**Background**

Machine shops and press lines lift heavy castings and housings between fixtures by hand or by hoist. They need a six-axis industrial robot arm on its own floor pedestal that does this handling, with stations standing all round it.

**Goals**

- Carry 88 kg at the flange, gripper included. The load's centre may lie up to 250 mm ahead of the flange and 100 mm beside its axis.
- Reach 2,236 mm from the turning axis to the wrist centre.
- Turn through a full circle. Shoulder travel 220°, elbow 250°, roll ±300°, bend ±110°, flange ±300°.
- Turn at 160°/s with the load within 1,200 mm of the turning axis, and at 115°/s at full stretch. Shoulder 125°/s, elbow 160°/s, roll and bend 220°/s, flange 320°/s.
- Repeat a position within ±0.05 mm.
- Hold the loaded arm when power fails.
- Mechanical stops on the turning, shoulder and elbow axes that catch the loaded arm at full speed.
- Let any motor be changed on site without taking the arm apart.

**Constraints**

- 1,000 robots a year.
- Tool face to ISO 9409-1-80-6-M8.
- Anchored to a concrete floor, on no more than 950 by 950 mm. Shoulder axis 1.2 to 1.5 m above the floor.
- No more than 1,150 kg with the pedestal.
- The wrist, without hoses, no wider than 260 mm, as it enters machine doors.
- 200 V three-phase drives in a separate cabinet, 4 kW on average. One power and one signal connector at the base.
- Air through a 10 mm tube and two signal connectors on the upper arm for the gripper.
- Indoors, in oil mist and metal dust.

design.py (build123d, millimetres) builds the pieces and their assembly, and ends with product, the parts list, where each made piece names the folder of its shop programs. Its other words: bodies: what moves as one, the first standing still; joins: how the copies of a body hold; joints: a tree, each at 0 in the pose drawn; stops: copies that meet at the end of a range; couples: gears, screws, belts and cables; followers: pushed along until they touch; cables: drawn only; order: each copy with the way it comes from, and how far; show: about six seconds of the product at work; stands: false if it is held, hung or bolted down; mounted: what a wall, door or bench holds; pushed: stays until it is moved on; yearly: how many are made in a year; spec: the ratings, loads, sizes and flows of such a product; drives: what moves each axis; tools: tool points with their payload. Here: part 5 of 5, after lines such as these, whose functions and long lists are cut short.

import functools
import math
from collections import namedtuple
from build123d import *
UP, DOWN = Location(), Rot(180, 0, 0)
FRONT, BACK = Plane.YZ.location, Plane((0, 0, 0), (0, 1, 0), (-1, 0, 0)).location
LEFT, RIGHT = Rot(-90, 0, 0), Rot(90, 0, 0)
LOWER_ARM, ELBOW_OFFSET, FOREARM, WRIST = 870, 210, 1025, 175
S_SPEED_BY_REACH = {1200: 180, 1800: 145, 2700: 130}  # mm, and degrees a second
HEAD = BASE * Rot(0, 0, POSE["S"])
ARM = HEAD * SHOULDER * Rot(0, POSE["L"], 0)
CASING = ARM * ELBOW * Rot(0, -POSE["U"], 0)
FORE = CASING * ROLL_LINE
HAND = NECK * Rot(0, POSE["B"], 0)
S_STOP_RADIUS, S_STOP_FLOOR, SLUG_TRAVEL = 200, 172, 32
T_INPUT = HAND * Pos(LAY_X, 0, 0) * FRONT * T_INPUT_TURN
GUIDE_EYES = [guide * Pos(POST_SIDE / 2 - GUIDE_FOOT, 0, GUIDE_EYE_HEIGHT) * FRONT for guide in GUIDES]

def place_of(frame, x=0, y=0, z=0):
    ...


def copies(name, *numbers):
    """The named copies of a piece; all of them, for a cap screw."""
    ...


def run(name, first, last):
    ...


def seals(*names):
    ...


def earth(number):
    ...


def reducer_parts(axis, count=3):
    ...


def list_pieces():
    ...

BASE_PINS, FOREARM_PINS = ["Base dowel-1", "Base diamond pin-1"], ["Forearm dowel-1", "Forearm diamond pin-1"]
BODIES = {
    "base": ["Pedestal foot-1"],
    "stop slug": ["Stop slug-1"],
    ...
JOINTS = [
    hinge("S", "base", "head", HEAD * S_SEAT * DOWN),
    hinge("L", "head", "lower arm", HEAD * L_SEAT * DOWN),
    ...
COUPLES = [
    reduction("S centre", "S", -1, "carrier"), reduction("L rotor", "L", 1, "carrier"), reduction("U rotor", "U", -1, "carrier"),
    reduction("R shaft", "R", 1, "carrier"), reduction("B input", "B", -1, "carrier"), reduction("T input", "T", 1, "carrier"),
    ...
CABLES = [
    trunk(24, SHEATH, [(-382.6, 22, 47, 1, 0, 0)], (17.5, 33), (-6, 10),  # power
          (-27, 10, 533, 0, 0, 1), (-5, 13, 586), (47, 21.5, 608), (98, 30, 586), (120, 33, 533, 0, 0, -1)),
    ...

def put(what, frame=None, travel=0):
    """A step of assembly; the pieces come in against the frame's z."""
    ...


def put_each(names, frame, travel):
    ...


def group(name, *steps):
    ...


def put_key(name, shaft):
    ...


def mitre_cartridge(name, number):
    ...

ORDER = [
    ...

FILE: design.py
    group("bend cover", put("Bend cover-1"), put(seals("Bend cover"), HAND * LEFT, 40)), put("@bend cover", HAND * RIGHT, 50), put(copies("B case screw"), HAND * RIGHT, 60),
    mitre_cartridge("cross shaft", 1), mitre_cartridge("lay shaft", 2), *put_each([*seals("Trunnion"), "@cross shaft", "@lay shaft"], HAND * LEFT, 100),
    put(copies("Pinion housing screw"), HAND * LEFT, 50), put("T spur gear-1", HAND * LEFT, 40), put("T spur gear-2", HAND * LEFT, 40),
    put(run("T mitre shim", 5, 6), HAND * LEFT, 20), put(run("Spur circlip", 1, 2), HAND * LEFT, 20), put("Wrist cover-1", HAND * LEFT, 20),
    put(copies("Wrist cover screw"), HAND * LEFT, 30), *put_each([*copies("Small grease plug", 4, 6), "Large clip-2", "Clip screw-4"], HAND * RIGHT, 50),
    group("T mitre", put("T input mitre-1"), put("T mitre shim-4", T_INPUT, 40), put_key("T mitre key-4", T_INPUT)),
    group("T reducer", put(reducer_parts("T")), *put_each(["@T mitre", "T input screw-1"], HAND * BACK, 50)),
    *put_each([*seals("T case"), "@T reducer"], HAND * FRONT, 70), put(copies("T case screw"), HAND * FRONT, 40), put("Tool flange-1", HAND * FRONT, 20),
    put(copies("Flange screw"), HAND * FRONT, 30),

    *put_each(["Small clip-1", "Clip screw-2", *earth(3)], HEAD * RIGHT, 90), *put_each(earth(2) + earth(4), HEAD * LEFT, 90),
    *put_each(["Small clip-2", "Clip screw-3"], CASING * FRONT, 50),
    *put_each([run("Harness plate", 1, 2), run("Harness bracket", 1, 2), copies("Harness bracket screw")], HEAD * RIGHT, 50),
    put(run("Slit grommet", 1, 2), HEAD * RIGHT, 60), put(run("Harness plate", 3, 4), ARM * BACK, 70), put(copies("Harness plate screw"), HEAD * RIGHT, 20),
    *put_each([run("Harness clamp half", 1, 2), run("Harness clamp half", 3, 4), copies("Harness clamp screw")], ARM * BACK, 60),
    group("head junction", put("Head junction cover-1"), put(["Harness branch-1", "Battery pack-1"], HEAD * FRONT, 100),
          put(run("Junction unit screw", 1, 4), HEAD * LEFT, 20)),
    group("elbow junction", put("Elbow junction cover-1"), put(["Harness branch-2", *run("Battery pack", 2, 3)], CASING * FRONT, 100),
          put(run("Junction unit screw", 5, 10), HEAD * LEFT, 20)),
    put("@head junction", HEAD * LEFT, 100), put("@elbow junction", HEAD * LEFT, 120), put(copies("Junction cover screw"), HEAD * LEFT, 90),
    group("service plate", put("Service plate-1"), put([*run("User connector", 1, 2), "Air fitting-2", "Servo lamp-1"], HEAD * LEFT, 20),
          put(copies("User connector screw"), HEAD * LEFT, 60), put(run("Panel nut", 2, 3), HEAD * RIGHT, 20)),
    put(run("Service plate spacer", 1, 2), HEAD * LEFT, 30), put("@service plate", HEAD * LEFT, 30), put(copies("Service plate screw"), HEAD * LEFT, 50),
    put("Small grease plug-1", FORE, 20), put("Small grease plug-2", FORE * LEFT, 20), put("Large grease plug-6", FORE * DOWN, 20),
    group("hose post", put("Hose post-1"), put("Post foot-1", FORE * DOWN, 20), put("Post screw-1", FORE * DOWN, 30)),
    put("@hose post", FORE, 20), put(copies("Post foot screw"), FORE, 30), put("Hose guide-1", FORE, 20), put("Hose guide screw-1", FORE, 30),
    put("Hose guide-2", FORE * DOWN, 20), put("Hose guide screw-2", FORE * DOWN, 30),
    *[put(f"Grommet-{k}", eye, 12) for k, eye in enumerate(GUIDE_EYES, 1)]]


def drive(axis, motor, number, rated, peak, speed, **more):
    return {"joint": axis, "by": [f"{motor} stator-{number}", f"{motor} rotor-{number}"], "rated": rated, "peak": peak, "speed": speed, "brake": True, **more}


product = {
    "name": "Six-axis handling robot, 88 kg, on a pedestal",
    "yearly": 1000,
    "pieces": list_pieces(),
    "bodies": BODIES,
    "joins": [
        *[[wall, plate, "weld"] for wall in run("Pedestal side", 1, 2) + run("Pedestal front", 1, 2) for plate in ("Pedestal foot-1", "Pedestal top-1")],  # MAG fillets
        *[[side, front, "weld"] for side in run("Pedestal side", 1, 2) for front in run("Pedestal front", 1, 2)],
        *[[f"Grommet-{k}", f"Hose guide-{k}", "snap"] for k in (1, 2)],
        *[[piece, seat, "press"] for seat, pieces in {
            "Pedestal top-1": BASE_PINS,
            "S reducer carrier-1": ["Cable tube-1"],
            "Turning head-1": [*run("Head seal", 1, 2), "Main motor seal-1"],
            "S pinion shaft-1": ["Bearing 6310 inner-1"],
            "Elbow casing-1": ["Main motor seal-2", *FOREARM_PINS],
            "R drive tube-1": ["R wheel-1", "Bearing 6010 inner-1"],
            "B drive tube-1": ["B wheel-1", "Bearing 6806 inner-1", "Needle bearing cup-1"],
            "Forearm-1": run("Roll tube seal", 1, 2),
            "Stop rod-1": run("Stop buffer", 1, 2),
            "Wrist neck-1": [*run("Bearing 6908 outer", 1, 2), "Bearing 6909 outer-1", "Support seal-1", "Neck end cap-1"],
            **{f"T mitre shaft-{k}": run("Bearing 6902 inner", 2 * k - 1, 2 * k) for k in (1, 2, 3)}}.items() for piece in pieces]],
    "joints": JOINTS,
    "couples": COUPLES,
    "followers": [{"joint": "S stop", "between": ["Stop slug-1", "Stop screw-1"], "pushed": True}],
    "stops": [{"joint": "S stop", "at": end, "between": ["Stop slug-1", f"Stop buffer-{k}"]} for k, end in enumerate((SLUG_TRAVEL, -SLUG_TRAVEL), 1)],
    "drives": [
        drive("S", "Main motor", 1, 1960, 4900, max(S_SPEED_BY_REACH.values()), speed_by_reach=list(S_SPEED_BY_REACH.items())),
        drive("L", "Main motor", 2, 4200, 9300, 140), drive("U", "Elbow motor", 1, 1900, 4000, 178),
        drive("R", "Wrist motor", 1, 408, 1000, 250), drive("B", "Wrist motor", 2, 408, 1000, 250, **{"with": "R"}),
        drive("T", "Wrist motor", 3, 206, 600, 360, **{"with": "B"})],
    "tools": [{"on": "Tool flange-1", "at": place_of(HAND, WRIST), "payload_kg": 88}],
    "cables": CABLES,
    "order": ORDER,
    "show": [
        {"move": {"L": -45, "U": -25, "B": 20}, "seconds": 1.2},
        {"move": {"S": 110, "R": 90, "B": -20, "T": 180}, "seconds": 1.6},
        {"move": {"S": 150, "L": -15, "U": -35, "R": 0, "B": -20, "T": 360}, "seconds": 1.4},
        {"move": {"S": 60, "L": -55, "U": -15, "B": 40, "T": 90}, "seconds": 1.2},
        {"move": {"S": 0, "L": 0, "U": 0, "B": 0, "T": 0}, "seconds": 1.4}],
    "stands": False,
    "mounted": ["Pedestal foot-1", *run("Floor anchor", 1, 4)],
    "spec": {"grams": 1030000,  # the robot's 630 kg, and an estimated 400 kg of pedestal
             "volts": 200, "watts": 4000,
             "loads": [{"on": "Tool flange-1", "newtons": 863, "way": [0, 0, -1], "at": place_of(HAND, WRIST)}],
             "mates": [["Tool flange-1", "PCD 80"]]}}
